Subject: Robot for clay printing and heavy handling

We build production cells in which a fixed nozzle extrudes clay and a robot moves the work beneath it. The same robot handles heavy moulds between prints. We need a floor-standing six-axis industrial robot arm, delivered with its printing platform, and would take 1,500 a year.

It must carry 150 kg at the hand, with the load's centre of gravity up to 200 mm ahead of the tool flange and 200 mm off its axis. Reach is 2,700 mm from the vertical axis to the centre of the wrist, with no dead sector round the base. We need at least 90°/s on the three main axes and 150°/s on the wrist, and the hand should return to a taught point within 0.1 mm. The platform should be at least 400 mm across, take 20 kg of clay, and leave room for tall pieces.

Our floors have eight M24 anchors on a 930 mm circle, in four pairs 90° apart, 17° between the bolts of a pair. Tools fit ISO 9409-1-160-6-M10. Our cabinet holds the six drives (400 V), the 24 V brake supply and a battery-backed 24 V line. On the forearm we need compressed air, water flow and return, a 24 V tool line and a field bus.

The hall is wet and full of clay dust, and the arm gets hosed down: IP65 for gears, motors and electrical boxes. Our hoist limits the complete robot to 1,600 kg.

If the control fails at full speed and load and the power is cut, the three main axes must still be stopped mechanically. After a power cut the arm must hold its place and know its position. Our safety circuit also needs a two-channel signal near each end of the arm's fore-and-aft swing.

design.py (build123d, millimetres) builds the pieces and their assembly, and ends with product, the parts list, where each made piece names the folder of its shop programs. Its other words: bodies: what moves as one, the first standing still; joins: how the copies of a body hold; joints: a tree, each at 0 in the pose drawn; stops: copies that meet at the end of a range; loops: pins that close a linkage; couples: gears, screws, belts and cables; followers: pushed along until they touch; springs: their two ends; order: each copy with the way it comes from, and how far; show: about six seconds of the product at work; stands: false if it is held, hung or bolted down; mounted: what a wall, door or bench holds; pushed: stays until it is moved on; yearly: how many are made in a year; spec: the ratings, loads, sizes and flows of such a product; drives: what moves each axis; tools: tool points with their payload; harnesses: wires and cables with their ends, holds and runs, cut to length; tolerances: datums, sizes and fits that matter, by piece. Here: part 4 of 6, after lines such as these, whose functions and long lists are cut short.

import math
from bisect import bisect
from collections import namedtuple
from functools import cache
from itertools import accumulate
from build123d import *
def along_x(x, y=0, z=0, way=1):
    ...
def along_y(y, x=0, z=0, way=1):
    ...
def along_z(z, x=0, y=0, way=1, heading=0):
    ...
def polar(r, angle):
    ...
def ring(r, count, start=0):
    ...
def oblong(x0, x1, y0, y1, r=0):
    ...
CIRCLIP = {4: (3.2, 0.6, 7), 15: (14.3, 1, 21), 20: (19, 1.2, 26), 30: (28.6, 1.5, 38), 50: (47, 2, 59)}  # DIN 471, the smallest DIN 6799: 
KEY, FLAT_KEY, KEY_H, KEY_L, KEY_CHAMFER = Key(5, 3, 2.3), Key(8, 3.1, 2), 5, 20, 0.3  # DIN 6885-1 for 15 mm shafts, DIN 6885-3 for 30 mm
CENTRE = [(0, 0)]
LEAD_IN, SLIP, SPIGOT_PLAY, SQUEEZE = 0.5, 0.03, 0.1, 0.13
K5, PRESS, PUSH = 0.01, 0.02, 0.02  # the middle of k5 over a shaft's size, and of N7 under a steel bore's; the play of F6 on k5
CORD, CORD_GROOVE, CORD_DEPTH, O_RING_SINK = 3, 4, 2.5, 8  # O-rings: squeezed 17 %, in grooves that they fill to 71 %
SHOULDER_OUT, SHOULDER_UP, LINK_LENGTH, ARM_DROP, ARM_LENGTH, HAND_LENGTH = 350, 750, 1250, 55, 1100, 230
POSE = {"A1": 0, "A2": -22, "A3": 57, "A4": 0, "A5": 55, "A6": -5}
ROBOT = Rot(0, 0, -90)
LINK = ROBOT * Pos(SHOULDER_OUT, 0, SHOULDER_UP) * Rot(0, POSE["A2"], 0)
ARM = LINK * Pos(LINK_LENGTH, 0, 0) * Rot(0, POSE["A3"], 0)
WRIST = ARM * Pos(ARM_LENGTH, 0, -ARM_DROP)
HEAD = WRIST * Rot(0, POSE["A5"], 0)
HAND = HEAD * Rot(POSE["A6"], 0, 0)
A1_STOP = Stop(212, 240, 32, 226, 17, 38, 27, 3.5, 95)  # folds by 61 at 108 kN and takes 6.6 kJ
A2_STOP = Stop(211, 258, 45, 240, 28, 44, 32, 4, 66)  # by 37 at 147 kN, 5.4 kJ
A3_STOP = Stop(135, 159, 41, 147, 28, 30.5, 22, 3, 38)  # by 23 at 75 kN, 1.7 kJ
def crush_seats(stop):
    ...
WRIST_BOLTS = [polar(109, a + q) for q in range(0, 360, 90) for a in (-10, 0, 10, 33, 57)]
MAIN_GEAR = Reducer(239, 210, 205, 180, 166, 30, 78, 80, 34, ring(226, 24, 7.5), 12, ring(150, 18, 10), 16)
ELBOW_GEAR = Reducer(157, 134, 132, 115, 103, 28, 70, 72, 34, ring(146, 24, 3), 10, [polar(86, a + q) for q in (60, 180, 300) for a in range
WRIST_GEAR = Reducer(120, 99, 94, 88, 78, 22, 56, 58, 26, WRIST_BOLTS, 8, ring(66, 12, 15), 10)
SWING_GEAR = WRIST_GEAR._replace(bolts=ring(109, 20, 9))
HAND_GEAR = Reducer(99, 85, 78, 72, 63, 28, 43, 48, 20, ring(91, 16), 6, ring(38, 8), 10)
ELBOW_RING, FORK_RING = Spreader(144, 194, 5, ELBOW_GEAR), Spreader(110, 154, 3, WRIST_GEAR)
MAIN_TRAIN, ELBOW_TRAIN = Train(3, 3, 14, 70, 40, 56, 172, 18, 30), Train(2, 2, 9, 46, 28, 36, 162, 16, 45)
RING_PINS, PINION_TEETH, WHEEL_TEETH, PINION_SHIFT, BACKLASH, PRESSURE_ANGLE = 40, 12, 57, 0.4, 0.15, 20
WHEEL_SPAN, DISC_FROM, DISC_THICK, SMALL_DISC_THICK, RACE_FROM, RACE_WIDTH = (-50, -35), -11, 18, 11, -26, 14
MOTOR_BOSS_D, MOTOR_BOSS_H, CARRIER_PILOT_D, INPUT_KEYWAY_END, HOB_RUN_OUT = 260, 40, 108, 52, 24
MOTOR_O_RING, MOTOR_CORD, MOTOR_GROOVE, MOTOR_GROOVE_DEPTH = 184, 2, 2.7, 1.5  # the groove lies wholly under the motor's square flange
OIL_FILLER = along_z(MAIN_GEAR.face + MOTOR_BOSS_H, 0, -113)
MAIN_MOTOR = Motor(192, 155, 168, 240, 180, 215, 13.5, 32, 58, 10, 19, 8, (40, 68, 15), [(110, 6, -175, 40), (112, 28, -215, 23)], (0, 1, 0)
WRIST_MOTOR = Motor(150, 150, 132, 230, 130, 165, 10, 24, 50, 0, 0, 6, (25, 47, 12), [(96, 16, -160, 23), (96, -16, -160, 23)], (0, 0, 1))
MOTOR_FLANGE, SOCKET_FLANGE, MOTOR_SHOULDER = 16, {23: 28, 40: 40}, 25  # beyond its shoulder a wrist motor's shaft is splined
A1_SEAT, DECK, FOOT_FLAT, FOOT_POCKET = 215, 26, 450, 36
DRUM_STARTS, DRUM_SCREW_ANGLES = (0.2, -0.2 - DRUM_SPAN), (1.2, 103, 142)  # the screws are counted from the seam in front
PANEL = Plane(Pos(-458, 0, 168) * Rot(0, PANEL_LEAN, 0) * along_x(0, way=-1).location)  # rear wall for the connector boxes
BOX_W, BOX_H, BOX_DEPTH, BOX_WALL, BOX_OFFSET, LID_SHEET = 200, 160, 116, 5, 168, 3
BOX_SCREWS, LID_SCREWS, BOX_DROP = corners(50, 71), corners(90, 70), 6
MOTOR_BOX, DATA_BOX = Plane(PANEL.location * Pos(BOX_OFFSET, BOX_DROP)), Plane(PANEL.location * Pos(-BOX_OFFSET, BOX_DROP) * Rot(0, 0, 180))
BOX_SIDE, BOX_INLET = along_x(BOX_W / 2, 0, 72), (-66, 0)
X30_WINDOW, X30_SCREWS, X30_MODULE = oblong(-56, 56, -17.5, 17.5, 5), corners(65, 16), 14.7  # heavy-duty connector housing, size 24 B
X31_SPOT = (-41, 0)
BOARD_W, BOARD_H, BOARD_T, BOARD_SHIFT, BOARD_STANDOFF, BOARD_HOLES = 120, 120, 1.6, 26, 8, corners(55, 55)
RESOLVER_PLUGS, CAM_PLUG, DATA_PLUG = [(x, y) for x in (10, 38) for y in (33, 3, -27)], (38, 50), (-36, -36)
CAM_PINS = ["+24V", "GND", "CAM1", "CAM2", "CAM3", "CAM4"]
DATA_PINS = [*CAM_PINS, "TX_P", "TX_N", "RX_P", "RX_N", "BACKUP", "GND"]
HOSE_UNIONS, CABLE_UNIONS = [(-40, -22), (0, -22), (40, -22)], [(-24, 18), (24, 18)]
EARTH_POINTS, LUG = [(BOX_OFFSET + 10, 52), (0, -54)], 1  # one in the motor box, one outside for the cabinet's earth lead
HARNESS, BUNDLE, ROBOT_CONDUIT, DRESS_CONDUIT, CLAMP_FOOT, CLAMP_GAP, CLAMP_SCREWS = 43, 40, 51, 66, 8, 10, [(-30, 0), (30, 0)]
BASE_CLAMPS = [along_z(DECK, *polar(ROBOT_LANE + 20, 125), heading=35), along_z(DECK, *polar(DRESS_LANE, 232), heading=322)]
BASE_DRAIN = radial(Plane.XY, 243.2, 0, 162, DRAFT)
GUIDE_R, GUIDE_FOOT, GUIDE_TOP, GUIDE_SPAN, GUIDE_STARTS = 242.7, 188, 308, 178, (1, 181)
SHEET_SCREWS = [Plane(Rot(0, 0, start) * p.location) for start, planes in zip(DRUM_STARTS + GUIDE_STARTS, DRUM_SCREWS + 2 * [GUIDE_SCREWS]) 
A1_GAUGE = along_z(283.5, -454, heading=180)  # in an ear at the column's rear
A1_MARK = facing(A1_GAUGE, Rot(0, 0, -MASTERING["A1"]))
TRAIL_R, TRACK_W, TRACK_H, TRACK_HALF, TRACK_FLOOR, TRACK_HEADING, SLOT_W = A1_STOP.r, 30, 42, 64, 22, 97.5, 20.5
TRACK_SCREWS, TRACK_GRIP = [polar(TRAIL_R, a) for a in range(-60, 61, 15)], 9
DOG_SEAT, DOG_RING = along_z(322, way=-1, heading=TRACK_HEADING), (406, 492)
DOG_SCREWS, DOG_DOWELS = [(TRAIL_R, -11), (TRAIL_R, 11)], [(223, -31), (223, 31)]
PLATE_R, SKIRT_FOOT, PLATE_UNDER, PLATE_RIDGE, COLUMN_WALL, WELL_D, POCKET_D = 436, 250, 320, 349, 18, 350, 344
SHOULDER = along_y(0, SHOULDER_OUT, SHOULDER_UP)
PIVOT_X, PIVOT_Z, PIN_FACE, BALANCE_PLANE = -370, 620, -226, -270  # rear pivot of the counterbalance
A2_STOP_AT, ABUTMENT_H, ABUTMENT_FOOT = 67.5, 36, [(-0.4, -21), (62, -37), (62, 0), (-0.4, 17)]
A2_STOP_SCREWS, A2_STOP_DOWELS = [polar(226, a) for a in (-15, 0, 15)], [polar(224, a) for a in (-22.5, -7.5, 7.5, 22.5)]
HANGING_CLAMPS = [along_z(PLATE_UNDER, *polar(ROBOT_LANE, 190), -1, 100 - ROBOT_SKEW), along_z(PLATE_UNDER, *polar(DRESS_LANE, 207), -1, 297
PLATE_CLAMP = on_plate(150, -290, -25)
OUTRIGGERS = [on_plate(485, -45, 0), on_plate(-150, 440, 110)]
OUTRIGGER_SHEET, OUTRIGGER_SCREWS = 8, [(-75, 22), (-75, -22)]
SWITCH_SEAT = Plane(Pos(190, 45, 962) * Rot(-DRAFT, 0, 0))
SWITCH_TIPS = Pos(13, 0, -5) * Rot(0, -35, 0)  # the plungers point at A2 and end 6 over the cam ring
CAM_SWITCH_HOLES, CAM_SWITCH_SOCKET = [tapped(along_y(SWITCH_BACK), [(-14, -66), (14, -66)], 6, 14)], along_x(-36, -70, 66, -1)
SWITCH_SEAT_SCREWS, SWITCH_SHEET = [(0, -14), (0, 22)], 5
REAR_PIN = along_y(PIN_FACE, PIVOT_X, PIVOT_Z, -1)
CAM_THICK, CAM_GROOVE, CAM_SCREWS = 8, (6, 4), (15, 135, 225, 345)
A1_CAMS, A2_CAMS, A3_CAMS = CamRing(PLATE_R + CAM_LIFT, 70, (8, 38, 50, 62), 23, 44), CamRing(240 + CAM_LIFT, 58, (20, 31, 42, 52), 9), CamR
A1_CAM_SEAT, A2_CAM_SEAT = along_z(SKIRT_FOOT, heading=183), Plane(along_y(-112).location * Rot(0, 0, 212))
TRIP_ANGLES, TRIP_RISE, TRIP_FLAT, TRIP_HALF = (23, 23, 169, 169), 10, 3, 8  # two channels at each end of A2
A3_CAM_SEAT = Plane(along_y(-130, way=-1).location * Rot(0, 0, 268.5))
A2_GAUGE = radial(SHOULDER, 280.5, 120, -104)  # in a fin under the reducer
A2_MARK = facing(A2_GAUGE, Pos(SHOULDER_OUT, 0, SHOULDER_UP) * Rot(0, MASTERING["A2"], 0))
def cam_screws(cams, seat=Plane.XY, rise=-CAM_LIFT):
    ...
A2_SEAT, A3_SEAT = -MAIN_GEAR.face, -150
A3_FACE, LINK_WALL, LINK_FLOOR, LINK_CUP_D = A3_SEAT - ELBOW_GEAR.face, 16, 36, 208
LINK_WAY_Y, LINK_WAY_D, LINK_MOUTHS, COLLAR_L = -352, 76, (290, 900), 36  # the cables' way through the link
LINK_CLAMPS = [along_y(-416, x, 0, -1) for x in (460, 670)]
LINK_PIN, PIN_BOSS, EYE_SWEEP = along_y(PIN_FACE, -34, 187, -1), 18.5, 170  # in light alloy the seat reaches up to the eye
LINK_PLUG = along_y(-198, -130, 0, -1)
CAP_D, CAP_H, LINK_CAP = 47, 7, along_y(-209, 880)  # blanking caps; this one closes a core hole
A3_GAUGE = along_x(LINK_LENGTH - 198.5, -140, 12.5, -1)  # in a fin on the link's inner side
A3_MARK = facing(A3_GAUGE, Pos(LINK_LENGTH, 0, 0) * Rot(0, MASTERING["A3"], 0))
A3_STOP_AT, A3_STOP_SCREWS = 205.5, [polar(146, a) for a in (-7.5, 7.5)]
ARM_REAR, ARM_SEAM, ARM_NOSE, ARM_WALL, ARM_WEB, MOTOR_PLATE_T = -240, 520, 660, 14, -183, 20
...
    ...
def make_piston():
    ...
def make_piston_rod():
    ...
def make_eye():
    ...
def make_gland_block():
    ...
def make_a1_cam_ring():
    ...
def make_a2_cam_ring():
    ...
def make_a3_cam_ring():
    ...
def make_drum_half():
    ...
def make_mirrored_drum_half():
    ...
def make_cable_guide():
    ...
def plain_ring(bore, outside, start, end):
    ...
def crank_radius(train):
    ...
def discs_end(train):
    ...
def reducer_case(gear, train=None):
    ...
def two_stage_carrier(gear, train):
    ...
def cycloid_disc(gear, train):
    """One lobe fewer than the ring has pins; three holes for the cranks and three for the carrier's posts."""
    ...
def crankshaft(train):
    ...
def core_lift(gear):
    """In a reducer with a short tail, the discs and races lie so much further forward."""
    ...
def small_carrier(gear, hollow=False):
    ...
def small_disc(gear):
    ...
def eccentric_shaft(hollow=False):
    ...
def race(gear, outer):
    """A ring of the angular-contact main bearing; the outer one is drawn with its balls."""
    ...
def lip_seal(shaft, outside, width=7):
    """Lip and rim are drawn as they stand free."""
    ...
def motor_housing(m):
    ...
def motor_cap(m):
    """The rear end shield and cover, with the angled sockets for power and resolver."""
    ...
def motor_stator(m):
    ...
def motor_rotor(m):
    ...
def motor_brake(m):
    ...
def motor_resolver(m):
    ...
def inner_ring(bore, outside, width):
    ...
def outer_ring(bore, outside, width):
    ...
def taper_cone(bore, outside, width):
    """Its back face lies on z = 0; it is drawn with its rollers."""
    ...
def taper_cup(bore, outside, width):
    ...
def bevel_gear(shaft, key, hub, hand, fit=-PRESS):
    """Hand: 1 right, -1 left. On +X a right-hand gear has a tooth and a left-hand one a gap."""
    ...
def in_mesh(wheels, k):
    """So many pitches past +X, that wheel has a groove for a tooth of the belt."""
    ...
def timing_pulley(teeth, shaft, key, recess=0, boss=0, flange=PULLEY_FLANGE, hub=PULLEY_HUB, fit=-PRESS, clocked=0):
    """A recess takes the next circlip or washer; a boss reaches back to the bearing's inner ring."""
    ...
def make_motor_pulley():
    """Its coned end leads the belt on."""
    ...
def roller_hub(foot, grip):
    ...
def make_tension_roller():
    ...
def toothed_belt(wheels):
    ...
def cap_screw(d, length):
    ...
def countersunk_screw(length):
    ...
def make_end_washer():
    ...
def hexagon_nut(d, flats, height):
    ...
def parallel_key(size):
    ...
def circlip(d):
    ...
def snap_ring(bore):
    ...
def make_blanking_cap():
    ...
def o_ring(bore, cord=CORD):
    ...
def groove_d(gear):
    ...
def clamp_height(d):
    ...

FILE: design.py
def make_valve_box():
    with BuildPart() as box:
        prism(oblong(174, 234, -36, -8, 4), Plane.XY, -72, 0)
        prism(oblong(172, 244, -45, 36, 5), Plane.XY, -178, -70)
        prism(oblong(-38, 29, -171, -77, 4), along_x(244), 0, 5)
        disc(VALVE_BOX_SOCKET, 26, -16, 0)
        for port in VALVE_PORTS:
            disc(port, 16, -12, 0)
        drill(VALVE_BOX_HOLES)
    return box.part


def make_air_regulator():
    with BuildPart() as regulator:
        spin([(0, -REGULATOR_TAIL), (10, -REGULATOR_TAIL), (10, 0), (17, 0), (17, 30), (27, 34), (27, 103), (24, 103), (24, 101), (0, 101)])
        spin([(0, 0), (16, 0), (16, 62, 4), (0, 62)], Plane((0, 0, 58), z_dir=(0.5, 1, 0)))
    return regulator.part


# ================================================================ where things lie
def at(frame, plane):
    return frame * plane.location


def up(frame, z):
    return frame * Pos(0, 0, z)


def on(frame, spots, z=0):
    return [frame * Pos(x, y, z) for x, y in spots]


def on_each(frames, spots, z=0):
    return [place for frame in frames for place in on(frame, spots, z)]


def seats(frame, planes, z=0):
    return [up(at(frame, plane), z) for plane in planes]


def copies(piece, places):
    return [place * piece for place in places]


def besides(places, taken):
    return [place for place in places if all((place.position - other.position).length > 1 for other in taken)]


FLIP = Rot(180, 0, 0)
Gearbox = namedtuple("Gearbox", "carrier case cranks discs pinion")


def gearbox(carrier, train, turned):
    """The places in a two-stage reducer whose case has turned so far against its carrier."""
    crank = RING_PINS * turned
    x, y = polar(train.throw, crank)
    discs = [carrier * Pos(x, y, DISC_FROM), carrier * Pos(-x, -y, DISC_FROM + DISC_THICK + 1) * Rot(0, 0, 180)]
    cranks = [place * Rot(0, 0, crank) for place in on(carrier, ring(crank_radius(train), 3))]
    return Gearbox(carrier, carrier * Rot(0, 0, turned), cranks, discs, carrier * Rot(0, 0, -crank * WHEEL_TEETH / PINION_TEETH))


def races(frames, train=None):
    return [up(frame, z) for frame in frames for z in (RACE_FROM, discs_end(train))]


def small_discs(frames):
    return [up(frame, DISC_FROM + z) for frame in frames for z in (0, SMALL_DISC_THICK + 1)]


A1_BOX = gearbox(at(ROBOT, along_z(A1_SEAT, heading=180)), MAIN_TRAIN, -POSE["A1"])
A2_BOX = gearbox(at(ROBOT, SHOULDER.offset(A2_SEAT)), MAIN_TRAIN, POSE["A2"])
A3_BOX = gearbox(at(LINK, along_y(A3_SEAT, LINK_LENGTH, 0, -1)), ELBOW_TRAIN, -POSE["A3"])
MAIN_CASES, MAIN_CARRIERS = [A1_BOX.case, A2_BOX.case], [A1_BOX.carrier, A2_BOX.carrier]
ON_CARRIER, ON_ARM = Pos(0, 0, MAIN_GEAR.face + MOTOR_BOSS_H) * FLIP, Pos(0, 0, A3_SEAT - A3_MOTOR_SEAT)
MAIN_MOTORS = [A1_BOX.carrier * ON_CARRIER * Rot(0, 0, -90), A2_BOX.carrier * ON_CARRIER * Rot(0, 0, 90), A3_BOX.case * ON_ARM * Rot(0, 0, 180)]
MAIN_ROTORS = [A1_BOX.pinion * ON_CARRIER, A2_BOX.pinion * ON_CARRIER, A3_BOX.pinion * ON_ARM]
WRIST_MOTORS = seats(ARM, [along_x(ARM_REAR - MOTOR_PLATE_T, 0, -ARM_DROP - y) for _, y in MOTOR_SPOTS])
TUBES = at(ARM, along_x(0, 0, -ARM_DROP))

A4_GEAR, A5_CASE, A5_CARRIER = up(TUBES, ARM_NOSE), at(HEAD, along_y(A5_SEAT)), at(WRIST, along_y(A5_SEAT))
A6_CASE, A6_CARRIER = at(HEAD, HEAD_HOLES["front"][0].plane), at(HAND, along_x(A6_SEAT))
A5_IN, A6_IN = seats(WRIST, [along_x(x, way=-1) for x in (A5_CROSS, A6_CROSS)])
A5_SIDE, A6_SIDE, PIVOT_SIDE = SIDES = seats(WRIST, [along_y(0, x, 0, -1) for x in (A5_CROSS, A6_CROSS, 0)])
A5_SIDE, A6_SIDE = A5_SIDE * Rot(0, 0, 180), A6_SIDE * Rot(0, 0, 180)  # a tooth toward the driving gear's gap
PINION = at(HEAD, along_x(0)) * Rot(0, 0, -POSE["A5"])
KEYED = [(TUBES, A4_TUBE), (TUBES, A5_TUBE), (A5_IN, A5_SLEEVE), (A6_IN, A6_STUB), (A5_SIDE, A5_CROSS_SHAFT), (A6_SIDE, A6_CROSS_SHAFT),
         (PIVOT_SIDE, A6_SLEEVE), (PIVOT_SIDE, A5_PIVOT_SHAFT), (PINION, A6_PINION_SHAFT)]
KEYS = {name: [frame * Plane((d / 2 - key.sink, 0, z), x_dir=(0, 0, 1), z_dir=(1, 0, 0)).location for frame, shaft in KEYED for key, d, z in shaft.keys if key == size]
        for name, size in (("Key", KEY), ("Flat key", FLAT_KEY))}
CARTRIDGES = [(A5_IN, INPUT_SEAT), (A5_SIDE, CARTRIDGE_SEAT), (A6_SIDE, CARTRIDGE_SEAT), (PIVOT_SIDE, CARTRIDGE_SEAT)]
TAPER_BEARINGS = [place for frame, seat in CARTRIDGES for place in (up(frame, CARTRIDGE_FROM), up(frame, seat + 2) * FLIP)]
SEATED = {name: (at(frame, seat.plane), seat.bearing) for name, frame, seat in (("A4 tube", ARM, A4_BEARING), ("A5 tube", ARM, A5_BEARING), ("Stub", WRIST, STUB_BEARING),
                                                                                ("Trunnion", HEAD, TRUNNION_BEARING), ("Pinion", HEAD, PINION_BEARING))}
SIDE_PULLEYS, DRIVING_PULLEYS = [up(A5_SIDE, OUTER_PULLEY), up(A6_SIDE, INNER_PULLEY)], ["Side pulley-1", "Inner side pulley-1"]
SLEEVE_PULLEY, END_WASHERS = up(PIVOT_SIDE, INNER_PULLEY), on_each(SIDE_PULLEYS, CENTRE, CLAMPED_HUB + END_WASHER[1])
SMALL_CLIPS = [up(PIVOT_SIDE, OUTER_PULLEY - 1), up(PIVOT_SIDE, OUTER_PULLEY + PULLEY_L)]
ARM_BELTS = [up(TUBES, A4_PULLEY - PULLEY_L / 2) * Rot(0, 0, 90), up(TUBES, A5_PULLEY + PULLEY_L / 2) * Rot(0, 0, -90)]
CAPS = [*seats(ARM, BELT_WINDOWS), at(LINK, LINK_CAP)]
ROLLER_HUBS = [seat * Rot(0, 0, turned) for seat, turned in zip(seats(WRIST, ROLLER_SEATS), ROLLER_TURNS)]
ROLLERS = [at(WRIST, along_y(axis.Y - foot, axis.X, axis.Z, -1)) * Rot(0, 0, 360 * in_mesh(BELTS[name], 2) / ROLLER_TEETH) for name, axis, foot in zip(("A5", "A6"), ROLLER_AXES, ROLLER_FEET)]
BELT_COVER, ROUND_COVER = at(WRIST, along_y(BELT_RIM, way=-1)), at(WRIST, along_y(FORK_OUTSIDE))
FLANGE = at(HAND, along_x(FLANGE_FROM))
TOOL = up(FLANGE, FLANGE_T)
PLATFORM = TOOL * Pos(0, PLATFORM_OUT, -PLATFORM_PLY) * FLIP
TOOL_NUT = TOOL * Pos(*TOOL_SCREWS[0], PLY + 2)
PINS = [at(ROBOT, REAR_PIN), at(LINK, LINK_PIN)]
EYES = [up(pin, PIN_FACE - BALANCE_PLANE) for pin in PINS]
EYE_SIDES = [eye * side for eye in EYES for side in (Pos(), FLIP)]
BALANCE_SPAN = EYES[1].position - EYES[0].position
REAR_EYE = Plane(EYES[0].position, x_dir=Plane(PINS[0]).z_dir.cross(BALANCE_SPAN), z_dir=BALANCE_SPAN).location
ROD = up(REAR_EYE, BALANCE_SPAN.length) * FLIP
CYLINDER = REAR_EYE * Rot(0, 0, 100)  # the accumulators lie on the outer side, clear of the link arm when it leans back
GLAND = up(CYLINDER, BARREL_TO)
DRUMS, GUIDES = ([ROBOT * Rot(0, 0, a) for a in starts] for starts in (DRUM_STARTS, GUIDE_STARTS))
BOXES = seats(ROBOT, [MOTOR_BOX, DATA_BOX])
X30, X31 = at(BOXES[0], BOX_SIDE), at(BOXES[1], BOX_SIDE) * Pos(*X31_SPOT)
BOARD = BOXES[1] * Pos(BOARD_SHIFT, 0, BOARD_STANDOFF)
REAR_WALL, SWITCH, DRESS = at(ROBOT, PANEL), at(ROBOT, SWITCH_SEAT), at(ARM, DRESS_SEAT)
CAM_SWITCH, REGULATOR = SWITCH * SWITCH_TIPS, DRESS * Pos(*REGULATOR_AT, DRESS_SHEET)
TRIP_DOGS = [up(at(LINK, A2_CAM_SEAT), z) * Rot(0, 0, a) for z, a in zip(A2_CAMS.grooves, TRIP_ANGLES)]
INLETS, EARTHS = on_each(BOXES, [BOX_INLET]), on(REAR_WALL, EARTH_POINTS)
TRACK, STOP_DOG = up(A1_BOX.case, MAIN_GEAR.thick) * Rot(0, 0, TRACK_HEADING), at(ROBOT, DOG_SEAT)
DRESS_ELBOWS = [place * Rot(0, 0, ELBOW_HEADING) for place in on(DRESS, [*DRESS_UNIONS, DRESS_SOCKET], DRESS_SHEET)]
ROBOT_CLAMPS = [at(ROBOT, PLATE_CLAMP), at(ARM, ELBOW_CLAMPS[0])]
DRESS_CLAMPS = [at(ROBOT, HANGING_CLAMPS[1]), *(place * Rot(0, 0, 90) for place in seats(ROBOT, OUTRIGGERS[::-1], OUTRIGGER_SHEET)),
                *seats(LINK, LINK_CLAMPS), at(ARM, ELBOW_CLAMPS[1])]
CLAMPS = {"Harness clamp": seats(ROBOT, [BASE_CLAMPS[0], HANGING_CLAMPS[0]]), "Bundle clamp": seats(ROBOT, BASE_CLAMPS[1:]), "Conduit clamp": ROBOT_CLAMPS, "Dress clamp": DRESS_CLAMPS}
ON_PLATES = [ROBOT_CLAMPS[1], *DRESS_CLAMPS[1:3], DRESS_CLAMPS[5]]
CLAMP_SEATS = {"Clamp screw": [place for places in CLAMPS.values() for place in places if place not in ON_PLATES], "Short clamp screw": ON_PLATES}
COLLARS = seats(LINK, [along_x(LINK_MOUTHS[0], LINK_WAY_Y), along_x(LINK_MOUTHS[1], LINK_WAY_Y, 0, -1)])
PAD_FIXINGS = on_each(seats(ARM, [along_z(z, x) for x, z in ARM_PADS]), PAD_SCREWS)
ARM_CLIP = PAD_FIXINGS[1] * Rot(0, 0, -35)
A2_BLOCK, A3_BLOCK = up(A2_BOX.case, MAIN_GEAR.thick) * Rot(0, 0, A2_STOP_AT), up(A3_BOX.case, ELBOW_GEAR.thick) * Rot(0, 0, A3_STOP_AT)
CRUSH_TUBES = {name: seats(frame, crush_seats(stop)) for name, frame, stop in (("A1", STOP_DOG, A1_STOP), ("A2", A2_BLOCK, A2_STOP), ("A3", A3_BLOCK, A3_STOP))}
ELBOW_SPREADER, FORK_SPREADER = up(A3_BOX.carrier, ELBOW_GEAR.face + LINK_FLOOR), up(ROUND_COVER, -FORK_RECESS)
GAUGES = [at(ROBOT, A1_GAUGE), at(ROBOT, A2_GAUGE), at(LINK, A3_GAUGE), at(ARM, A4_GAUGE), at(WRIST, A5_GAUGE), at(HEAD, A6_GAUGE)]
GAUGE_LINKS = ["column", "column", "link", "forearm", "wrist", "head"]
MARKS = {"Short mark": [at(ROBOT, A1_MARK), at(LINK, A2_MARK), at(ARM, A3_MARK)], "Long mark": [at(WRIST, A4_MARK), at(HEAD, A5_MARK)]}
PLUGS = [at(ROBOT, BASE_DRAIN), at(LINK, LINK_PLUG), at(WRIST, WRIST_PLUG), at(ARM, ARM_PLUG), at(HEAD, HEAD_PLUG), *(at(frame, OIL_FILLER) for frame in MAIN_CARRIERS)]

DRUM_FIXINGS = seats(ROBOT, SHEET_SCREWS)
CAM_FIXINGS = [place for frame, cams, seat in ((ROBOT, A1_CAMS, A1_CAM_SEAT), (LINK, A2_CAMS, A2_CAM_SEAT), (ARM, A3_CAMS, A3_CAM_SEAT)) for place in seats(frame, cam_screws(cams, seat, CAM_THICK))]
SCREWS = {  # ISO 4762, class 10.9: diameter, length, places. Those in rotors, shafts, rollers and pins, the bevel nuts, the A2 crush tubes, and the rod's and eyes' threads get threadlocker.
    "Main case screw": (12, 50, besides(on_each(MAIN_CASES, MAIN_GEAR.bolts, MAIN_GEAR.thick), on(TRACK, TRACK_SCREWS) + on(A2_BLOCK, A2_STOP_SCREWS))),
    "A2 stop screw": (12, 80, on(A2_BLOCK, A2_STOP_SCREWS, A2_STOP.height - 12.5)),
    "Track screw": (12, 60, on(TRACK, TRACK_SCREWS, TRACK_GRIP)),
    "Dog screw": (12, 35, on(STOP_DOG, DOG_SCREWS, A1_STOP.height - 12.5)),
    "Main carrier screw": (16, 65, on_each(MAIN_CARRIERS, MAIN_GEAR.out_bolts, MAIN_GEAR.face + MOTOR_BOSS_H)),
    "Main motor screw": (12, 35, on_each([m * FLIP for m in MAIN_MOTORS], ring(MAIN_MOTOR.circle / 2, 4, 45), MOTOR_FLANGE)),
    "Main gear screw": (8, 130, on_each(MAIN_ROTORS[:2], CENTRE, MAIN_TRAIN.reach)),
    "Elbow case screw": (10, 45, besides(on(A3_BOX.case, ELBOW_GEAR.bolts, ELBOW_GEAR.thick), on(A3_BLOCK, A3_STOP_SCREWS))),
    "Elbow carrier screw": (12, 60, on(ELBOW_SPREADER, ELBOW_GEAR.out_bolts, ELBOW_RING.thick)),
    "Elbow gear screw": (8, 120, [up(MAIN_ROTORS[2], ELBOW_TRAIN.reach + 1)]),
    "Stop block screw": (10, 75, on(A3_BLOCK, A3_STOP_SCREWS, A3_STOP.height - 10.5)),
    "Motor plate screw": (8, 25, on(at(ARM, MOTOR_PLATE), MOTOR_PLATE_SCREWS, -8.5)),
    "Wrist motor screw": (8, 35, on_each([m * FLIP for m in WRIST_MOTORS], ring(WRIST_MOTOR.circle / 2, 4, 45), MOTOR_FLANGE)),
    "Pulley screw": (6, 20, on_each(WRIST_MOTORS[:2], CENTRE, MOTOR_PULLEY_WEB)),
    "Wrist case screw": (8, 35, on(A4_GEAR, WRIST_BOLTS, WRIST_GEAR.thick) + on(A5_CASE, SWING_GEAR.bolts, SWING_GEAR.thick)),
    "Hollow carrier screw": (10, 100, on(A4_GEAR * FLIP, WRIST_GEAR.out_bolts, WRIST_GEAR.tail)),
    "Fork screw": (10, 35, on(FORK_SPREADER, WRIST_GEAR.out_bolts, FORK_RING.thick)),
    "Hand case screw": (6, 40, on(A6_CASE, HAND_GEAR.bolts, HAND_GEAR.thick)),
    "Flange screw": (10, 30, on(FLANGE, HAND_GEAR.out_bolts, FLANGE_WEB)),
    "Cartridge screw": (6, 16, on_each([up(frame, seat) for frame, seat in CARTRIDGES], CARTRIDGE_SCREWS, CARTRIDGE_FLANGE - 6.5)),
    **{f"{name} roller screw": (6, grip + 10, [up(hub, grip)]) for name, hub, grip in zip(("A5", "A6"), ROLLER_HUBS, ROLLER_GRIPS)},
    "Belt cover screw": (6, 25, on(BELT_COVER, BELT_COVER_SCREWS, BELT_COVER_LEDGE)),
    "A5 cover screw": (8, 50, on(ROUND_COVER, A5_COVER_SCREWS, 2.5)),
    "End cap screw": (8, 25, on(up(CYLINDER, EYE_NECK) * FLIP, BARREL_SCREWS, -8.5)),
    "Gland screw": (8, 65, on(GLAND, BARREL_SCREWS, GLAND_T - 8.5)),
    "Pin screw": (12, 150, on_each(PINS, CENTRE, PIN_TOP + 8)),
    "Box screw": (6, 120, on_each(BOXES, BOX_SCREWS, BOX_DEPTH - 6.5)),
    "Lid screw": (6, 12, on_each(BOXES, LID_SCREWS, BOX_DEPTH + LID_SHEET)),
    "Earth screw": (8, 12, on_each(EARTHS, CENTRE, LUG + 1.6)),
    "Socket screw": (4, 10, on(X30, X30_SCREWS, 4)),
    "Board screw": (3, 6, on(BOARD, BOARD_HOLES, BOARD_T)),
    "Switch screw": (6, 16, on(at(CAM_SWITCH, CAM_SWITCH_HOLES[0].plane), CAM_SWITCH_HOLES[0].spots, SWITCH_SHEET)),
    "Bracket screw": (8, 20, [*on_each(seats(ROBOT, OUTRIGGERS), OUTRIGGER_SCREWS, OUTRIGGER_SHEET), *on(SWITCH, SWITCH_SEAT_SCREWS, SWITCH_SHEET),
                              *on(at(ARM, BRACKET_SEAT), BRACKET_SCREWS, OUTRIGGER_SHEET), *on(DRESS, DRESS_SCREWS + VALVE_BOX_SCREWS, DRESS_SHEET)]),
    **{name: (8, length, on_each(CLAMP_SEATS[name], CLAMP_SCREWS, CLAMP_FOOT)) for name, length in zip(CLAMP_SEATS, (20, 16))},
    "Pad screw": (12, 16, [up(place, CLIP_BAND * (k == 1)) for k, place in enumerate(PAD_FIXINGS)]),
    "Tool screw": (10, 35, on(TOOL, TOOL_SCREWS[1:], PLY + 2))}


def screws(name):
    d, length, places = SCREWS[name]
    return copies(cap_screw(d, length), places)


def seated(name, ring):
    place, sizes = SEATED[name]
    return place * ring(*sizes)


def seated_clip(name):
    place, (_, outside, width) = SEATED[name]
    return up(place, width) * snap_ring(outside)


def shims(frames):
    return [up(frame, z) for frame in frames for z in (BEVEL_BACK, BEVEL_WEB - SHIM)]


def motor_bearings(frames, m):
    return [up(frame, z) for frame in frames for z in (-5 - m.bearing[2], -m.body - 1 - m.bearing[2])]


def spot(frame, x=0, y=0, z=0):
    return list((frame * Pos(x, y, z)).position)


def way(frame, x, y, z):
    return list((frame * Pos(x, y, z)).position - frame.position)


# ================================================================ wiring
# The six drives, the brake outputs and the two-channel stop circuit are in the controller's cabinet.
# Rails:    400 V three-phase from drives 1 to 6 through X30: 16 A rated and 44 A peak to each of A1 to A3 (6 mm2, M40 plugs, 70 A),
#           8 A and 20 A to each of A4 to A6 (1.5 mm2, M23 plugs, 28 A), each with its earth core
#           A peak lasts half a second. The hardest cycle gives 18 A rms on A2; 6 mm2 in this bundle bears that with all six drives loaded, and 24 A alone.
#           24 V from the brake outputs through X30: 1 A to each brake, in the motor's cable; the brakes close without it
#           24 V, 0.3 A at most, through X31 to the resolver board (fuse 0.5 A), whose switching regulators make 12 V for the excitation and 3.3 V for its logic
#           24 V from the cabinet's battery through X31 to the same board (fuse 0.5 A); it stays on for a minute after the mains fail, and the brakes need 0.6 s
# Signals:  resolver and temperature sensor of A1 to A6, on twisted pairs, to the board's J1 to J6; cam switch to J8; RS-422 and the cam lines from J7 to X31
#           Every screen is landed at both ends: in the metal plug, and in the EMC gland of its box.
# Dress pack: three hoses, a tool cable (24 V, 4 A) and the valve box's cable (24 V, 2 A, field bus), from the base's rear wall to the forearm
#           The blue hose's air goes on through valve box and regulator; the water hoses end in self-closing couplings.
# Earth:    each motor by its core, which earths column and forearm; the base by the earth lead and its outer screw. Along the link arm all cables are sheathed and screened.
PHASES = [("U", "1", "brown"), ("V", "2", "black"), ("W", "6", "grey")]
CORE_COLOURS = ["white", "brown", "green", "yellow", "grey", "pink", "blue", "red", "black", "violet", "orange", "brown"]
HOSE_COLOURS, HOSE_D = ["blue", "red", "green"], 16
THIN_CONDUIT, THICK_CONDUIT = "conduit 38", "conduit 50"
AXES = range(1, 7)


def resolver_pins(k):
    """Four twisted pairs."""
    return ["EXC", "GND", f"SIN{k}_P", f"SIN{k}_N", f"COS{k}_P", f"COS{k}_N", f"SENSOR{k}", "GND"]


def lead_end(copy, by, frame, **more):
    return {"on": copy, "by": by, "at": spot(frame), "out": way(frame, 0, 0, 1), "row": way(frame, 1, 0, 0), **more}


def hold(frame, copy=None):
    """The bundle runs along the frame's X axis; without a copy it is a loose breakout."""
    return {"at": spot(frame), "along": way(frame, 1, 0, 0), **({"by": copy} if copy else {})}


def bundle_hold(name, k, d):
    return hold(up(CLAMPS[name][k - 1], clamp_height(d)), f"{name}-{k}")


def breakout(frame, place, heading):
    return {"at": spot(frame, *place), "along": way(frame, *heading)}


def led(frame, *points):
    return [spot(frame, *p) for p in points]


def drum_loop(r, start, bend, end):
    """Along the deck, up in a U, and back under the column's plate; the U rolls on by half of A1's turn."""
    low, high, sense = DECK + 25, PLATE_UNDER - 30, 1 if bend > start else -1
    points = [(a, low) for a in range(start + 25 * sense, bend + sense, 25 * sense)] + [(bend + 17 * sense, (low + high) / 2)]
    return led(ROBOT, *((*polar(r, a), z) for a, z in points + [(a, high) for a in range(bend, end + 15 * sense, -25 * sense)]))


def covered(cover, *via):
    return {"via": list(via), "cover": cover}


def motor_socket(k, which):
    size, m, frame = ("Main", MAIN_MOTOR, MAIN_MOTORS[k - 1]) if k <= 3 else ("Wrist", WRIST_MOTOR, WRIST_MOTORS[k - 4])
    *mouth, thread = m.sockets[which]
    return lead_end(f"{size} motor cap-{(k - 1) % 3 + 1}", f"M{thread} {(6, 12)[which]}", at(frame, Plane(tuple(mouth), z_dir=m.out)), keyed="insert and length")


def power_cable(k):
    mm2, d, amps = (6, 14.5, 16) if k <= 3 else (1.5, 9.5, 8)
    cores = [[f"A{k} {phase}", pin, pin, colour, amps] for phase, pin, colour in PHASES]
    cores += [["PE", "3", "3", "green-yellow", 0], [f"A{k} brake+", "4", "4", "red 0.75 mm2", 1], [f"A{k} brake-", "5", "5", "blue 0.75 mm2", 1]]
    return {"kind": f"6x{mm2} screened robot cable 600 V", "d": d, "from": f"X30 {k}", "to": f"XM{k}", "cores": cores}


def signal_cable(kind, d, start, end, nets, amps):
    return {"kind": kind, "d": d, "from": start, "to": end, "cores": [[net, str(pin), str(pin), CORE_COLOURS[pin - 1], amps] for pin, net in enumerate(nets, 1)]}


def air_link(name, copy, tail, port, length):
    ends = {"plate": lead_end(copy, "fitting", tail * FLIP), "valves": lead_end("Valve box-1", "fitting", at(DRESS, port))}
    return {"name": name, "after": "Panel socket-1", "ends": ends, "runs": [["plate", length, "valves"]], "cables": [{"kind": "black PU hose", "d": 10, "from": "plate", "to": "valves"}]}


ROBOT_HARNESS = {
    "name": "Robot harness", "after": "Panel socket-1",
    "ends": {**{f"X30 {k}": lead_end("Motor socket-1", "ferrule", X30 * Pos(X30_MODULE * (k - 3.5), 0, -14) * FLIP * Rot(0, 0, 90), pitch=5, amps=40) for k in AXES},
             **{f"XM{k}": motor_socket(k, 0) for k in AXES}, **{f"XP{k}": motor_socket(k, 1) for k in AXES},
             **{f"J{k}": {"board": "Resolver board-1", "ref": f"J{k}", "keyed": "numbered sleeve and length"} for k in (*AXES, 8)},
             "cams": lead_end("Cam switch-1", "M12 8", at(CAM_SWITCH, CAM_SWITCH_SOCKET))},

    "holds": {**{f"clamp {k + 1}": hold(up(place, clamp_height(ROBOT_CONDUIT)), f"Conduit clamp-{k}") for k, place in enumerate(ROBOT_CLAMPS, 1)},
              **{f"collar {k}": hold(up(place, COLLAR_L / 2) * Rot(0, -90, 0), f"Conduit collar-{k}") for k, place in enumerate(COLLARS, 1)},
              "deck": bundle_hold("Harness clamp", 1, HARNESS), "clamp 1": bundle_hold("Harness clamp", 2, HARNESS),
              "clip": hold(ARM_CLIP * Pos(0, CLIP_REACH, CLIP_BORE / 2 + CLIP_BAND), "Cable clip-1"),
              **{f"{box.lower()} box": hold(place * Rot(0, -90, 0), f"{box} gland-1") for box, place in zip(("Motor", "Data"), INLETS)},
              "well": breakout(ROBOT, (0, 0, 605), (1, 1, 0)), "arm": breakout(ARM, (-60, 125, 140), (-1, 0.2, 0))},
    "runs": [*([f"X30 {k}", 199, "motor box"] for k in AXES), *([f"J{k}", 202 + x // 2, *led(BOXES[1], (x / 2 - 18, y / 2, 85)), "data box"] for k, (x, y) in zip((*AXES, 8), [*RESOLVER_PLUGS, CAM_PLUG])),
             covered("ties", "motor box", 355, *led(ROBOT, (-400, 102, 165), (-300, 155, 110)), "deck"),
             covered("ties", "data box", 530, *led(ROBOT, (-400, -102, 166), (-305, -40, 150), (-290, 60, 110), (-255, 170, 75)), "deck"),
             covered("sleeve", "deck", 1860, *drum_loop(270, 125, 10, 190), "clamp 1"),
             ["clamp 1", 465, *led(ROBOT, (-258, -130, 288), (-222, -192, 340), (-205, -200, 420), (-170, -140, 495)), "XM1"],
             ["clamp 1", 485, *led(ROBOT, (-255, -130, 290), (-222, -180, 340), (-210, -188, 440), (-170, -130, 530)), "XP1"],
             covered("sleeve", "clamp 1", 660, *led(ROBOT, (-250, -130, 285), (-200, -185, 340), (-165, -190, 450), (-130, -150, 570), (-60, -60, 605)), "well"),
             ["well", 530, *led(ROBOT, (110, 90, 610), (185, 135, 635), (200, 185, 740), (205, 208, 825)), "XM2"],
             ["well", 545, *led(ROBOT, (105, 105, 610), (182, 155, 635), (195, 220, 740), (205, 250, 825)), "XP2"],
             ["well", 430, *led(ROBOT, (52, 42, 680), (42, -10, 880)), "cams"],
             covered("sleeve", "clamp 1", 560, *led(ROBOT, (-245, -165, 280), (-160, -240, 330), (-50, -270, 388)), "clamp 2"),
             covered(THIN_CONDUIT, "clamp 2", 950, *led(ROBOT, (310, -400, 450), (380, -450, 610)), *led(LINK, (100, -385, -15)), "collar 1"),
             covered(THIN_CONDUIT, "collar 1", 576, "collar 2"),
             covered(THIN_CONDUIT, "collar 2", 1025, *led(LINK, (1090, -410, 0), (1270, -490, -25), (1420, -450, -115)), "clamp 3"),
             covered("sleeve", "clamp 3", 315, *led(ARM, (262, -90, 118), (262, 0, 135)), "clip", 295, *led(ARM, (60, 110, 150)), "arm"),
             *(["arm", 605, *led(ARM, (-170, y - 45, 105), (-250, y - 15, 0), (-250, y, -105), (-182, y, -162)), end] for end, y in (("XM3", 221), ("XP3", 261))),
             ["arm", 312, *led(ARM, (-240, 118, 125)), "XM4"], ["arm", 312, *led(ARM, (-240, 118, 98)), "XP4"],
             ["arm", 500, *led(ARM, (-180, 140, 80), (-265, 122, -20)), "XM6"], ["arm", 520, *led(ARM, (-170, 140, 65), (-260, 122, -50)), "XP6"],
             ["arm", 570, *led(ARM, (-165, 155, 70), (-200, 145, -80), (-265, 122, -180)), "XM5"], ["arm", 600, *led(ARM, (-150, 155, 60), (-180, 145, -100), (-260, 122, -212)), "XP5"]],
    "cables": [*(power_cable(k) for k in AXES), *(signal_cable("4x2x0.25 twisted-pair screened robot cable", 6.8, f"J{k}", f"XP{k}", resolver_pins(k), 0.05) for k in AXES),
               signal_cable("6x0.25 screened robot cable", 6, "J8", "cams", CAM_PINS, 0.05)]}
DATA_LEAD = {
    "name": "Data lead", "after": "Panel socket-1",
    "ends": {"X31": lead_end("Panel socket-1", "solder", up(X31, -SOCKET_TAIL) * FLIP, pitch=1.6), "J7": {"board": "Resolver board-1", "ref": "J7"}},
    "runs": [covered("twisted", "X31", 95, "J7")],
    "wires": [[net, f"X31.{pin}", f"J7.{pin}", f"AWG24 {CORE_COLOURS[pin - 1]}", 0.3 if net in ("+24V", "BACKUP", "GND") else 0.05] for pin, net in enumerate(DATA_PINS, 1)]}
EARTH_LEAD = {
    "name": "Earth lead", "after": "Panel socket-1",
    "ends": {"X30": lead_end("Motor socket-1", "screw", X30 * Pos(50, 0, -14) * FLIP, amps=40),
             "base": {"on": "Earth screw-1", "by": "ring M8", "at": spot(EARTHS[0]), "out": way(EARTHS[0], 1, 0, 0), "row": way(EARTHS[0], 0, 0, 1)}},
    "runs": [["X30", 112, "base"]], "wires": [["PE", "X30.1", "base.1", "6 mm2 green-yellow"]]}
AIR_LINKS = [air_link("Valve feed", "Hose elbow-1", up(DRESS_ELBOWS[0], -ELBOW_TAIL), VALVE_PORTS[0], 135),
             air_link("Regulator feed", "Air regulator-1", up(REGULATOR, -REGULATOR_TAIL), VALVE_PORTS[1], 250)]
MOUTHS = [at(place, along_x(ELBOW_REACH, 0, ELBOW_RISE)) for place in DRESS_ELBOWS]
DRESS_PACK = {
    "name": "Dress pack", "after": "Panel socket-1",
    "ends": {**{f"union {k}": lead_end(f"Hose union-{k}", "fitting", place * FLIP) for k, place in enumerate(on(REAR_WALL, HOSE_UNIONS, -44), 1)},
             **{f"elbow {k}": lead_end(f"Hose elbow-{k}", "fitting", place) for k, place in enumerate(MOUTHS[:3], 1)},
             **{f"X7{k}": lead_end(f"Bulkhead coupling-{k}", "M23 12", place * FLIP, keyed="insert") for k, place in enumerate(on(REAR_WALL, CABLE_UNIONS, -COUPLING_TAIL), 1)},
             "tool": lead_end("Tool socket-1", "M23 12", MOUTHS[3]), "valves": lead_end("Valve box-1", "M23 12", at(DRESS, VALVE_BOX_SOCKET), keyed="insert")},
    "holds": {**{f"clamp {k}": hold(up(place, clamp_height(DRESS_CONDUIT)), f"Dress clamp-{k}") for k, place in enumerate(DRESS_CLAMPS, 1)},
              "deck": bundle_hold("Bundle clamp", 1, BUNDLE), "strap": breakout(ARM, (375, 50, 118), (0.3, 1, -0.3))},
    "runs": [*([f"union {k}", 425 + y, *led(ROBOT, (-345 + y / 2, y / 2 - 100, 190), (-305 + y / 3, -190, 125)), "deck"] for k, (y, _) in enumerate(HOSE_UNIONS, 1)),
             *([f"X7{k}", 365 + y, *led(ROBOT, (-305 + y / 2, y - 55, 125), (-290, -170, 80)), "deck"] for k, (y, _) in enumerate(CABLE_UNIONS, 1)),
             covered("sleeve", "deck", 1700, *drum_loop(265, 232, 335, 207), "clamp 1"),
             covered(THICK_CONDUIT, "clamp 1", 730, *led(ROBOT, (-358, -20, 280), (-342, 98, 333), (-315, 230, 392), (-255, 365, 400)), "clamp 2"),
             covered(THICK_CONDUIT, "clamp 2", 1030, *led(ROBOT, (130, 470, 385), (345, 375, 358), (460, 230, 362)), "clamp 3"),
             covered(THICK_CONDUIT, "clamp 3", 1200, *led(LINK, (-60, -300, -365), (-110, -430, -270), (25, -480, -110), (250, -465, -10)), "clamp 4"),
             covered(THICK_CONDUIT, "clamp 4", 211, "clamp 5"),
             covered(THICK_CONDUIT, "clamp 5", 1170, *led(LINK, (1050, -510, 0), (1300, -540, -90), (1490, -440, -200)), "clamp 6"),
             covered("ties", "clamp 6", 270, "strap"),
             *(["strap", length, end] for end, length in (("tool", 195), ("elbow 1", 300), ("elbow 2", 343), ("elbow 3", 390))),
             ["strap", 630, *led(ARM, (390, 190, 40), (330, 280, -90), (230, 265, -185), (155, 228, -175)), "valves"]],
    "cables": [*({"kind": f"{colour} PU hose", "d": HOSE_D, "from": f"union {k}", "to": f"elbow {k}"} for k, colour in enumerate(HOSE_COLOURS, 1)),
               signal_cable("grey 4x1.5 robot cable", 11, "X71", "tool", ["Tool 24V", "Tool 0V", "Tool out", "Tool in"], 4),
               signal_cable("grey 4x0.75 screened robot cable", 10, "X72", "valves", ["Valves 24V", "Valves 0V", "Bus A", "Bus B"], 2)]}


if __name__ == "__main__":
    assembly = Compound(children=[
        ROBOT * make_base(),  # Base-1
        ROBOT * make_column(),  # Column-1
        LINK * make_link_arm(),  # Link arm-1
        ARM * make_forearm(),  # Forearm-1
        ARM * make_motor_plate(),  # Motor plate-1
        WRIST * make_wrist_body(),  # Wrist body-1
        HEAD * make_swing_head(),  # Swing head-1
        BELT_COVER * make_belt_cover(),  # Belt cover-1
        ROUND_COVER * make_a5_cover(),  # A5 cover-1
        ROUND_COVER * make_centring_bush(),  # Centring bush-1
        *copies(make_blanking_cap(), CAPS),  # Blanking cap
        at(ARM, HAND_HOLE) * make_hand_hole_cover(),  # Hand hole cover-1
        FLANGE * make_tool_flange(),  # Tool flange-1
        DRUMS[0] * make_drum_half(),  # Drum half-1
        DRUMS[1] * make_mirrored_drum_half(),  # Mirrored drum half-1
        *copies(make_cable_guide(), GUIDES),  # Cable guide
        at(ROBOT, A1_CAM_SEAT) * make_a1_cam_ring(),  # A1 cam ring-1
        at(LINK, A2_CAM_SEAT) * make_a2_cam_ring(),  # A2 cam ring-1
        at(ARM, A3_CAM_SEAT) * make_a3_cam_ring(),  # A3 cam ring-1

        *copies(reducer_case(MAIN_GEAR, MAIN_TRAIN), MAIN_CASES),  # Main reducer case
        *copies(two_stage_carrier(MAIN_GEAR, MAIN_TRAIN), MAIN_CARRIERS),  # Main carrier
        *copies(crankshaft(MAIN_TRAIN), A1_BOX.cranks + A2_BOX.cranks),  # Main crankshaft
        *copies(cycloid_disc(MAIN_GEAR, MAIN_TRAIN), A1_BOX.discs + A2_BOX.discs),  # Main cycloid disc
        *copies(race(MAIN_GEAR, True), races(MAIN_CASES, MAIN_TRAIN)),  # Main outer race
        *copies(race(MAIN_GEAR, False), races(MAIN_CARRIERS, MAIN_TRAIN)),  # Main inner race
        *copies(lip_seal(2 * MAIN_GEAR.hub, 2 * MAIN_GEAR.pins, 14), on_each(MAIN_CASES, CENTRE, MAIN_GEAR.top - 16)),  # Main reducer seal
        A3_BOX.case * reducer_case(ELBOW_GEAR, ELBOW_TRAIN),  # Elbow reducer case-1
        A3_BOX.carrier * two_stage_carrier(ELBOW_GEAR, ELBOW_TRAIN),  # Elbow carrier-1
        *copies(crankshaft(ELBOW_TRAIN), A3_BOX.cranks),  # Elbow crankshaft
        *copies(cycloid_disc(ELBOW_GEAR, ELBOW_TRAIN), A3_BOX.discs),  # Elbow cycloid disc
        *copies(race(ELBOW_GEAR, True), races([A3_BOX.case], ELBOW_TRAIN)),  # Elbow outer race
        *copies(race(ELBOW_GEAR, False), races([A3_BOX.carrier], ELBOW_TRAIN)),  # Elbow inner race
        up(A3_BOX.case, ELBOW_GEAR.top - 14) * lip_seal(2 * ELBOW_GEAR.hub, 2 * ELBOW_GEAR.pins, 12),  # Elbow reducer seal-1
        A4_GEAR * reducer_case(WRIST_GEAR),  # Wrist reducer case-1
        A5_CASE * reducer_case(SWING_GEAR),  # Swing reducer case-1
        A4_GEAR * small_carrier(WRIST_GEAR, hollow=True),  # Hollow carrier-1
        A5_CARRIER * small_carrier(WRIST_GEAR),  # Wrist carrier-1
        A4_GEAR * eccentric_shaft(hollow=True),  # Hollow eccentric-1
        A5_CARRIER * eccentric_shaft(),  # Wrist eccentric-1
        *copies(small_disc(WRIST_GEAR), small_discs([A4_GEAR, A5_CARRIER])),  # Wrist cycloid disc
        *copies(race(WRIST_GEAR, True), races([A4_GEAR, A5_CASE])),  # Wrist outer race
        *copies(race(WRIST_GEAR, False), races([A4_GEAR, A5_CARRIER])),  # Wrist inner race
        *copies(lip_seal(2 * WRIST_GEAR.hub, 2 * WRIST_GEAR.pins, 10), on_each([A4_GEAR, A5_CASE], CENTRE, WRIST_GEAR.top - 12)),  # Wrist reducer seal
        A6_CASE * reducer_case(HAND_GEAR),  # Hand reducer case-1
        A6_CARRIER * small_carrier(HAND_GEAR),  # Hand carrier-1
        up(PINION, A6_SEAT + core_lift(HAND_GEAR)) * eccentric_shaft(),  # Hand eccentric-1
        *copies(small_disc(HAND_GEAR), small_discs([up(A6_CARRIER, core_lift(HAND_GEAR))])),  # Hand cycloid disc
        *copies(race(HAND_GEAR, True), races([up(A6_CASE, core_lift(HAND_GEAR))])),  # Hand outer race
        *copies(race(HAND_GEAR, False), races([up(A6_CARRIER, core_lift(HAND_GEAR))])),  # Hand inner race
        up(A6_CASE, HAND_GEAR.top - 9) * lip_seal(2 * HAND_GEAR.hub, 2 * HAND_GEAR.pins, 8),  # Hand reducer seal-1
        *copies(o_ring(groove_d(MAIN_GEAR)), on_each(MAIN_CASES, CENTRE, -O_RING_SINK)),  # Main case O-ring
        up(A3_BOX.case, -O_RING_SINK) * o_ring(groove_d(ELBOW_GEAR)),  # Elbow case O-ring-1
        *copies(o_ring(groove_d(WRIST_GEAR)), on_each([A4_GEAR, A5_CASE], CENTRE, -O_RING_SINK)),  # Wrist case O-ring
        up(A6_CASE, -O_RING_SINK) * o_ring(groove_d(HAND_GEAR)),  # Hand case O-ring-1

        *copies(motor_housing(MAIN_MOTOR), MAIN_MOTORS),  # Main motor housing
        *copies(motor_cap(MAIN_MOTOR), MAIN_MOTORS),  # Main motor cap
        *copies(motor_stator(MAIN_MOTOR), MAIN_MOTORS),  # Main motor stator
        *copies(motor_rotor(MAIN_MOTOR), MAIN_ROTORS),  # Main motor rotor
        *copies(motor_brake(MAIN_MOTOR), MAIN_MOTORS),  # Main motor brake
        *copies(motor_resolver(MAIN_MOTOR), MAIN_MOTORS),  # Main motor resolver
        *copies(outer_ring(*MAIN_MOTOR.bearing), motor_bearings(MAIN_MOTORS, MAIN_MOTOR)),  # Main motor outer ring
        *copies(inner_ring(*MAIN_MOTOR.bearing), motor_bearings(MAIN_MOTORS, MAIN_MOTOR)),  # Main motor inner ring
        *copies(motor_housing(WRIST_MOTOR), WRIST_MOTORS),  # Wrist motor housing
        *copies(motor_cap(WRIST_MOTOR), WRIST_MOTORS),  # Wrist motor cap
        *copies(motor_stator(WRIST_MOTOR), WRIST_MOTORS),  # Wrist motor stator
        *copies(motor_rotor(WRIST_MOTOR), WRIST_MOTORS),  # Wrist motor rotor
        *copies(motor_brake(WRIST_MOTOR), WRIST_MOTORS),  # Wrist motor brake
        *copies(motor_resolver(WRIST_MOTOR), WRIST_MOTORS),  # Wrist motor resolver
        *copies(outer_ring(*WRIST_MOTOR.bearing), motor_bearings(WRIST_MOTORS, WRIST_MOTOR)),  # Wrist motor outer ring
        *copies(inner_ring(*WRIST_MOTOR.bearing), motor_bearings(WRIST_MOTORS, WRIST_MOTOR)),  # Wrist motor inner ring
        *copies(make_main_input_gear(), MAIN_ROTORS[:2]),  # Main input gear
        MAIN_ROTORS[2] * make_elbow_input_gear(),  # Elbow input gear-1
        at(ARM, along_y(A3_SEAL_SEAT - INPUT_SEAL_SUNK)) * lip_seal(*INPUT_SEAL),  # Input seal-1
        up(MAIN_ROTORS[2], ELBOW_TRAIN.reach) * plain_ring(8.2, 12, 0, 1),  # Sealing ring-1
        *copies(o_ring(MOTOR_O_RING, MOTOR_CORD), on_each(MAIN_MOTORS[:2], CENTRE, MOTOR_GROOVE_DEPTH / 2)),  # Motor O-ring

        TUBES * make_a4_tube(),  # A4 tube-1
        TUBES * make_a5_tube(),  # A5 tube-1
        TUBES * make_a6_tube(),  # A6 tube-1
        seated("A4 tube", outer_ring),  # A4 tube outer ring-1
        seated("A4 tube", inner_ring),  # A4 tube inner ring-1
        seated_clip("A4 tube"),  # A4 tube snap ring-1
        seated("A5 tube", outer_ring),  # A5 tube outer ring-1
        seated("A5 tube", inner_ring),  # A5 tube inner ring-1
        seated_clip("A5 tube"),  # A5 tube snap ring-1
        up(TUBES, A4_PULLEY) * FLIP * timing_pulley(ARM_PULLEY, 50 + K5, KEY, boss=6, fit=PUSH),  # A4 pulley-1
        up(TUBES, A4_PULLEY - PULLEY_L - 2) * circlip(50),  # Tube circlip-1
        up(TUBES, A5_PULLEY) * timing_pulley(ARM_PULLEY, 35 + K5, KEY, 62, 4, fit=PUSH),  # A5 pulley-1
        *copies(make_motor_pulley(), WRIST_MOTORS[:2]),  # Motor pulley
        *copies(toothed_belt(BELTS["Arm"]), ARM_BELTS),  # Arm belt
        A5_IN * make_input_cartridge(),  # Input cartridge-1
        *copies(make_side_cartridge(), SIDES),  # Side cartridge
        *copies(o_ring(CARTRIDGE_D - 2 * CORD_DEPTH), [up(frame, seat - O_RING_SINK) for frame, seat in CARTRIDGES]),  # Cartridge O-ring
        *copies(taper_cup(*SHAFT_BEARING), TAPER_BEARINGS),  # Shaft outer ring
        *copies(taper_cone(*SHAFT_BEARING), TAPER_BEARINGS),  # Shaft inner ring
        *copies(lip_seal(COLLAR_D, SHAFT_BEARING[1]), [up(frame, seat + 4) for frame, seat in CARTRIDGES]),  # Shaft seal
        A5_IN * make_a5_sleeve(),  # A5 sleeve-1
        A6_IN * make_a6_stub_shaft(),  # A6 stub shaft-1
        A5_SIDE * make_a5_cross_shaft(),  # A5 cross shaft-1
        A6_SIDE * make_a6_cross_shaft(),  # A6 cross shaft-1
        PIVOT_SIDE * make_a6_sleeve(),  # A6 sleeve-1
        PIVOT_SIDE * make_a5_pivot_shaft(),  # A5 pivot shaft-1
        PINION * make_a6_pinion_shaft(),  # A6 pinion shaft-1
        *copies(plain_ring(15.04, 21, 0, 16), [up(PIVOT_SIDE, 24), up(PIVOT_SIDE, 110)]),  # Sleeve needle bearing
        up(PIVOT_SIDE, SLEEVE_END - 3.5) * lip_seal(15, 21, 3),  # Pivot seal-1
        up(PIVOT_SIDE, SHAFT_END) * plain_ring(15.06, 28, -THRUST_W, -0.05),  # Thrust bearing-1
        up(A5_IN, 228) * plain_ring(17.04, 23, 0, 12),  # Stub needle bearing-1
        up(A5_IN, 241) * lip_seal(17, 23, 3),  # Stub seal-1
        seated("Stub", outer_ring),  # Stub outer ring-1
        seated("Stub", inner_ring),  # Stub inner ring-1
        seated_clip("Stub"),  # Stub snap ring-1
        A5_IN * bevel_gear(30, FLAT_KEY, 50, -1),  # Input bevel-1
        *copies(bevel_gear(30, FLAT_KEY, 50, 1), [frame for frame, _ in CARTRIDGES[1:]]),  # Sleeve bevel
        *copies(bevel_gear(15, KEY, 26, -1, PUSH), [A6_IN, PINION]),  # Shaft bevel
        *copies(plain_ring(30.1, 42, 0, SHIM), shims(frame for frame, _ in CARTRIDGES)),  # Large shim
        *copies(plain_ring(15.1, 21, 0, SHIM), on_each([A6_IN, PINION], CENTRE, BEVEL_BACK)),  # Small shim
        *copies(plain_ring(15, 24, NUT_SEAT, BEVEL_WEB), [A6_IN, PINION]),  # Bevel washer
        *copies(hexagon_nut(NUT_THREAD[0], NUT_FLATS, NUT_H), on_each([A6_IN, PINION], CENTRE, NUT_SEAT - NUT_H)),  # Bevel nut
        *copies(parallel_key(KEY), KEYS["Key"]),  # Key
        *copies(parallel_key(FLAT_KEY), KEYS["Flat key"]),  # Flat key
        SIDE_PULLEYS[0] * timing_pulley(A5_TEETH[0], 30 + K5, FLAT_KEY, END_WASHER[0] + 2, hub=CLAMPED_HUB, fit=PUSH),  # Side pulley-1
        SIDE_PULLEYS[1] * timing_pulley(A6_TEETH[0], 30 + K5, FLAT_KEY, END_WASHER[0] + 2, hub=CLAMPED_HUB, fit=PUSH),  # Inner side pulley-1
        *copies(make_end_washer(), END_WASHERS),  # End washer
        *copies(countersunk_screw(20), END_WASHERS),  # End screw
        SLEEVE_PULLEY * timing_pulley(A6_TEETH[1], 30 + K5, FLAT_KEY, 46, flange=0, clocked=in_mesh(BELTS["A6"], 1)),  # Sleeve pulley-1
        up(PIVOT_SIDE, OUTER_PULLEY) * timing_pulley(A5_TEETH[1], 15, KEY, flange=0, fit=PUSH, clocked=in_mesh(BELTS["A5"], 1)),  # Pivot pulley-1
        *copies(circlip(30), [up(frame, BEVEL_WEB - SHIM - 1.5) for frame, _ in CARTRIDGES] + [up(SLEEVE_PULLEY, PULLEY_HUB)]),  # Large circlip
        *copies(circlip(15), SMALL_CLIPS),  # Small circlip
        up(SIDES[0], OUTER_PULLEY + PULLEY_L / 2) * toothed_belt(BELTS["A5"]),  # A5 belt-1
        up(SIDES[1], INNER_PULLEY + PULLEY_L / 2) * toothed_belt(BELTS["A6"]),  # A6 belt-1
        ROLLER_HUBS[0] * roller_hub(ROLLER_FEET[0], ROLLER_GRIPS[0]),  # A5 roller hub-1
        ROLLER_HUBS[1] * roller_hub(ROLLER_FEET[1], ROLLER_GRIPS[1]),  # A6 roller hub-1
        *copies(make_tension_roller(), ROLLERS),  # Tension roller
        seated("Trunnion", outer_ring),  # Trunnion outer ring-1
        seated("Trunnion", inner_ring),  # Trunnion inner ring-1
        seated_clip("Trunnion"),  # Trunnion snap ring-1
        at(HEAD, along_y(HEAD_SIDE + 7, way=-1)) * lip_seal(*TRUNNION_BEARING.bearing[:2]),  # Trunnion seal-1
        seated("Pinion", outer_ring),  # Pinion outer ring-1
        seated("Pinion", inner_ring),  # Pinion inner ring-1
        seated_clip("Pinion"),  # Pinion snap ring-1
        up(PINION, HEAD_WEB - CIRCLIP[20][1]) * circlip(20),  # Pinion circlip-1

        CYLINDER * make_barrel(),  # Barrel-1
        CYLINDER * make_end_cap(),  # End cap-1
        CYLINDER * make_gland_block(),  # Gland block-1
        *copies(make_eye(), [REAR_EYE, ROD]),  # Eye
        ROD * make_piston_rod(),  # Piston rod-1
        up(ROD, ROD_LENGTH - PISTON_L) * make_piston(),  # Piston-1
        up(ROD, ROD_LENGTH - PISTON_L) * plain_ring(53, BORE_D + 10 * SQUEEZE, 11.2, 18.8),  # Piston seal-1
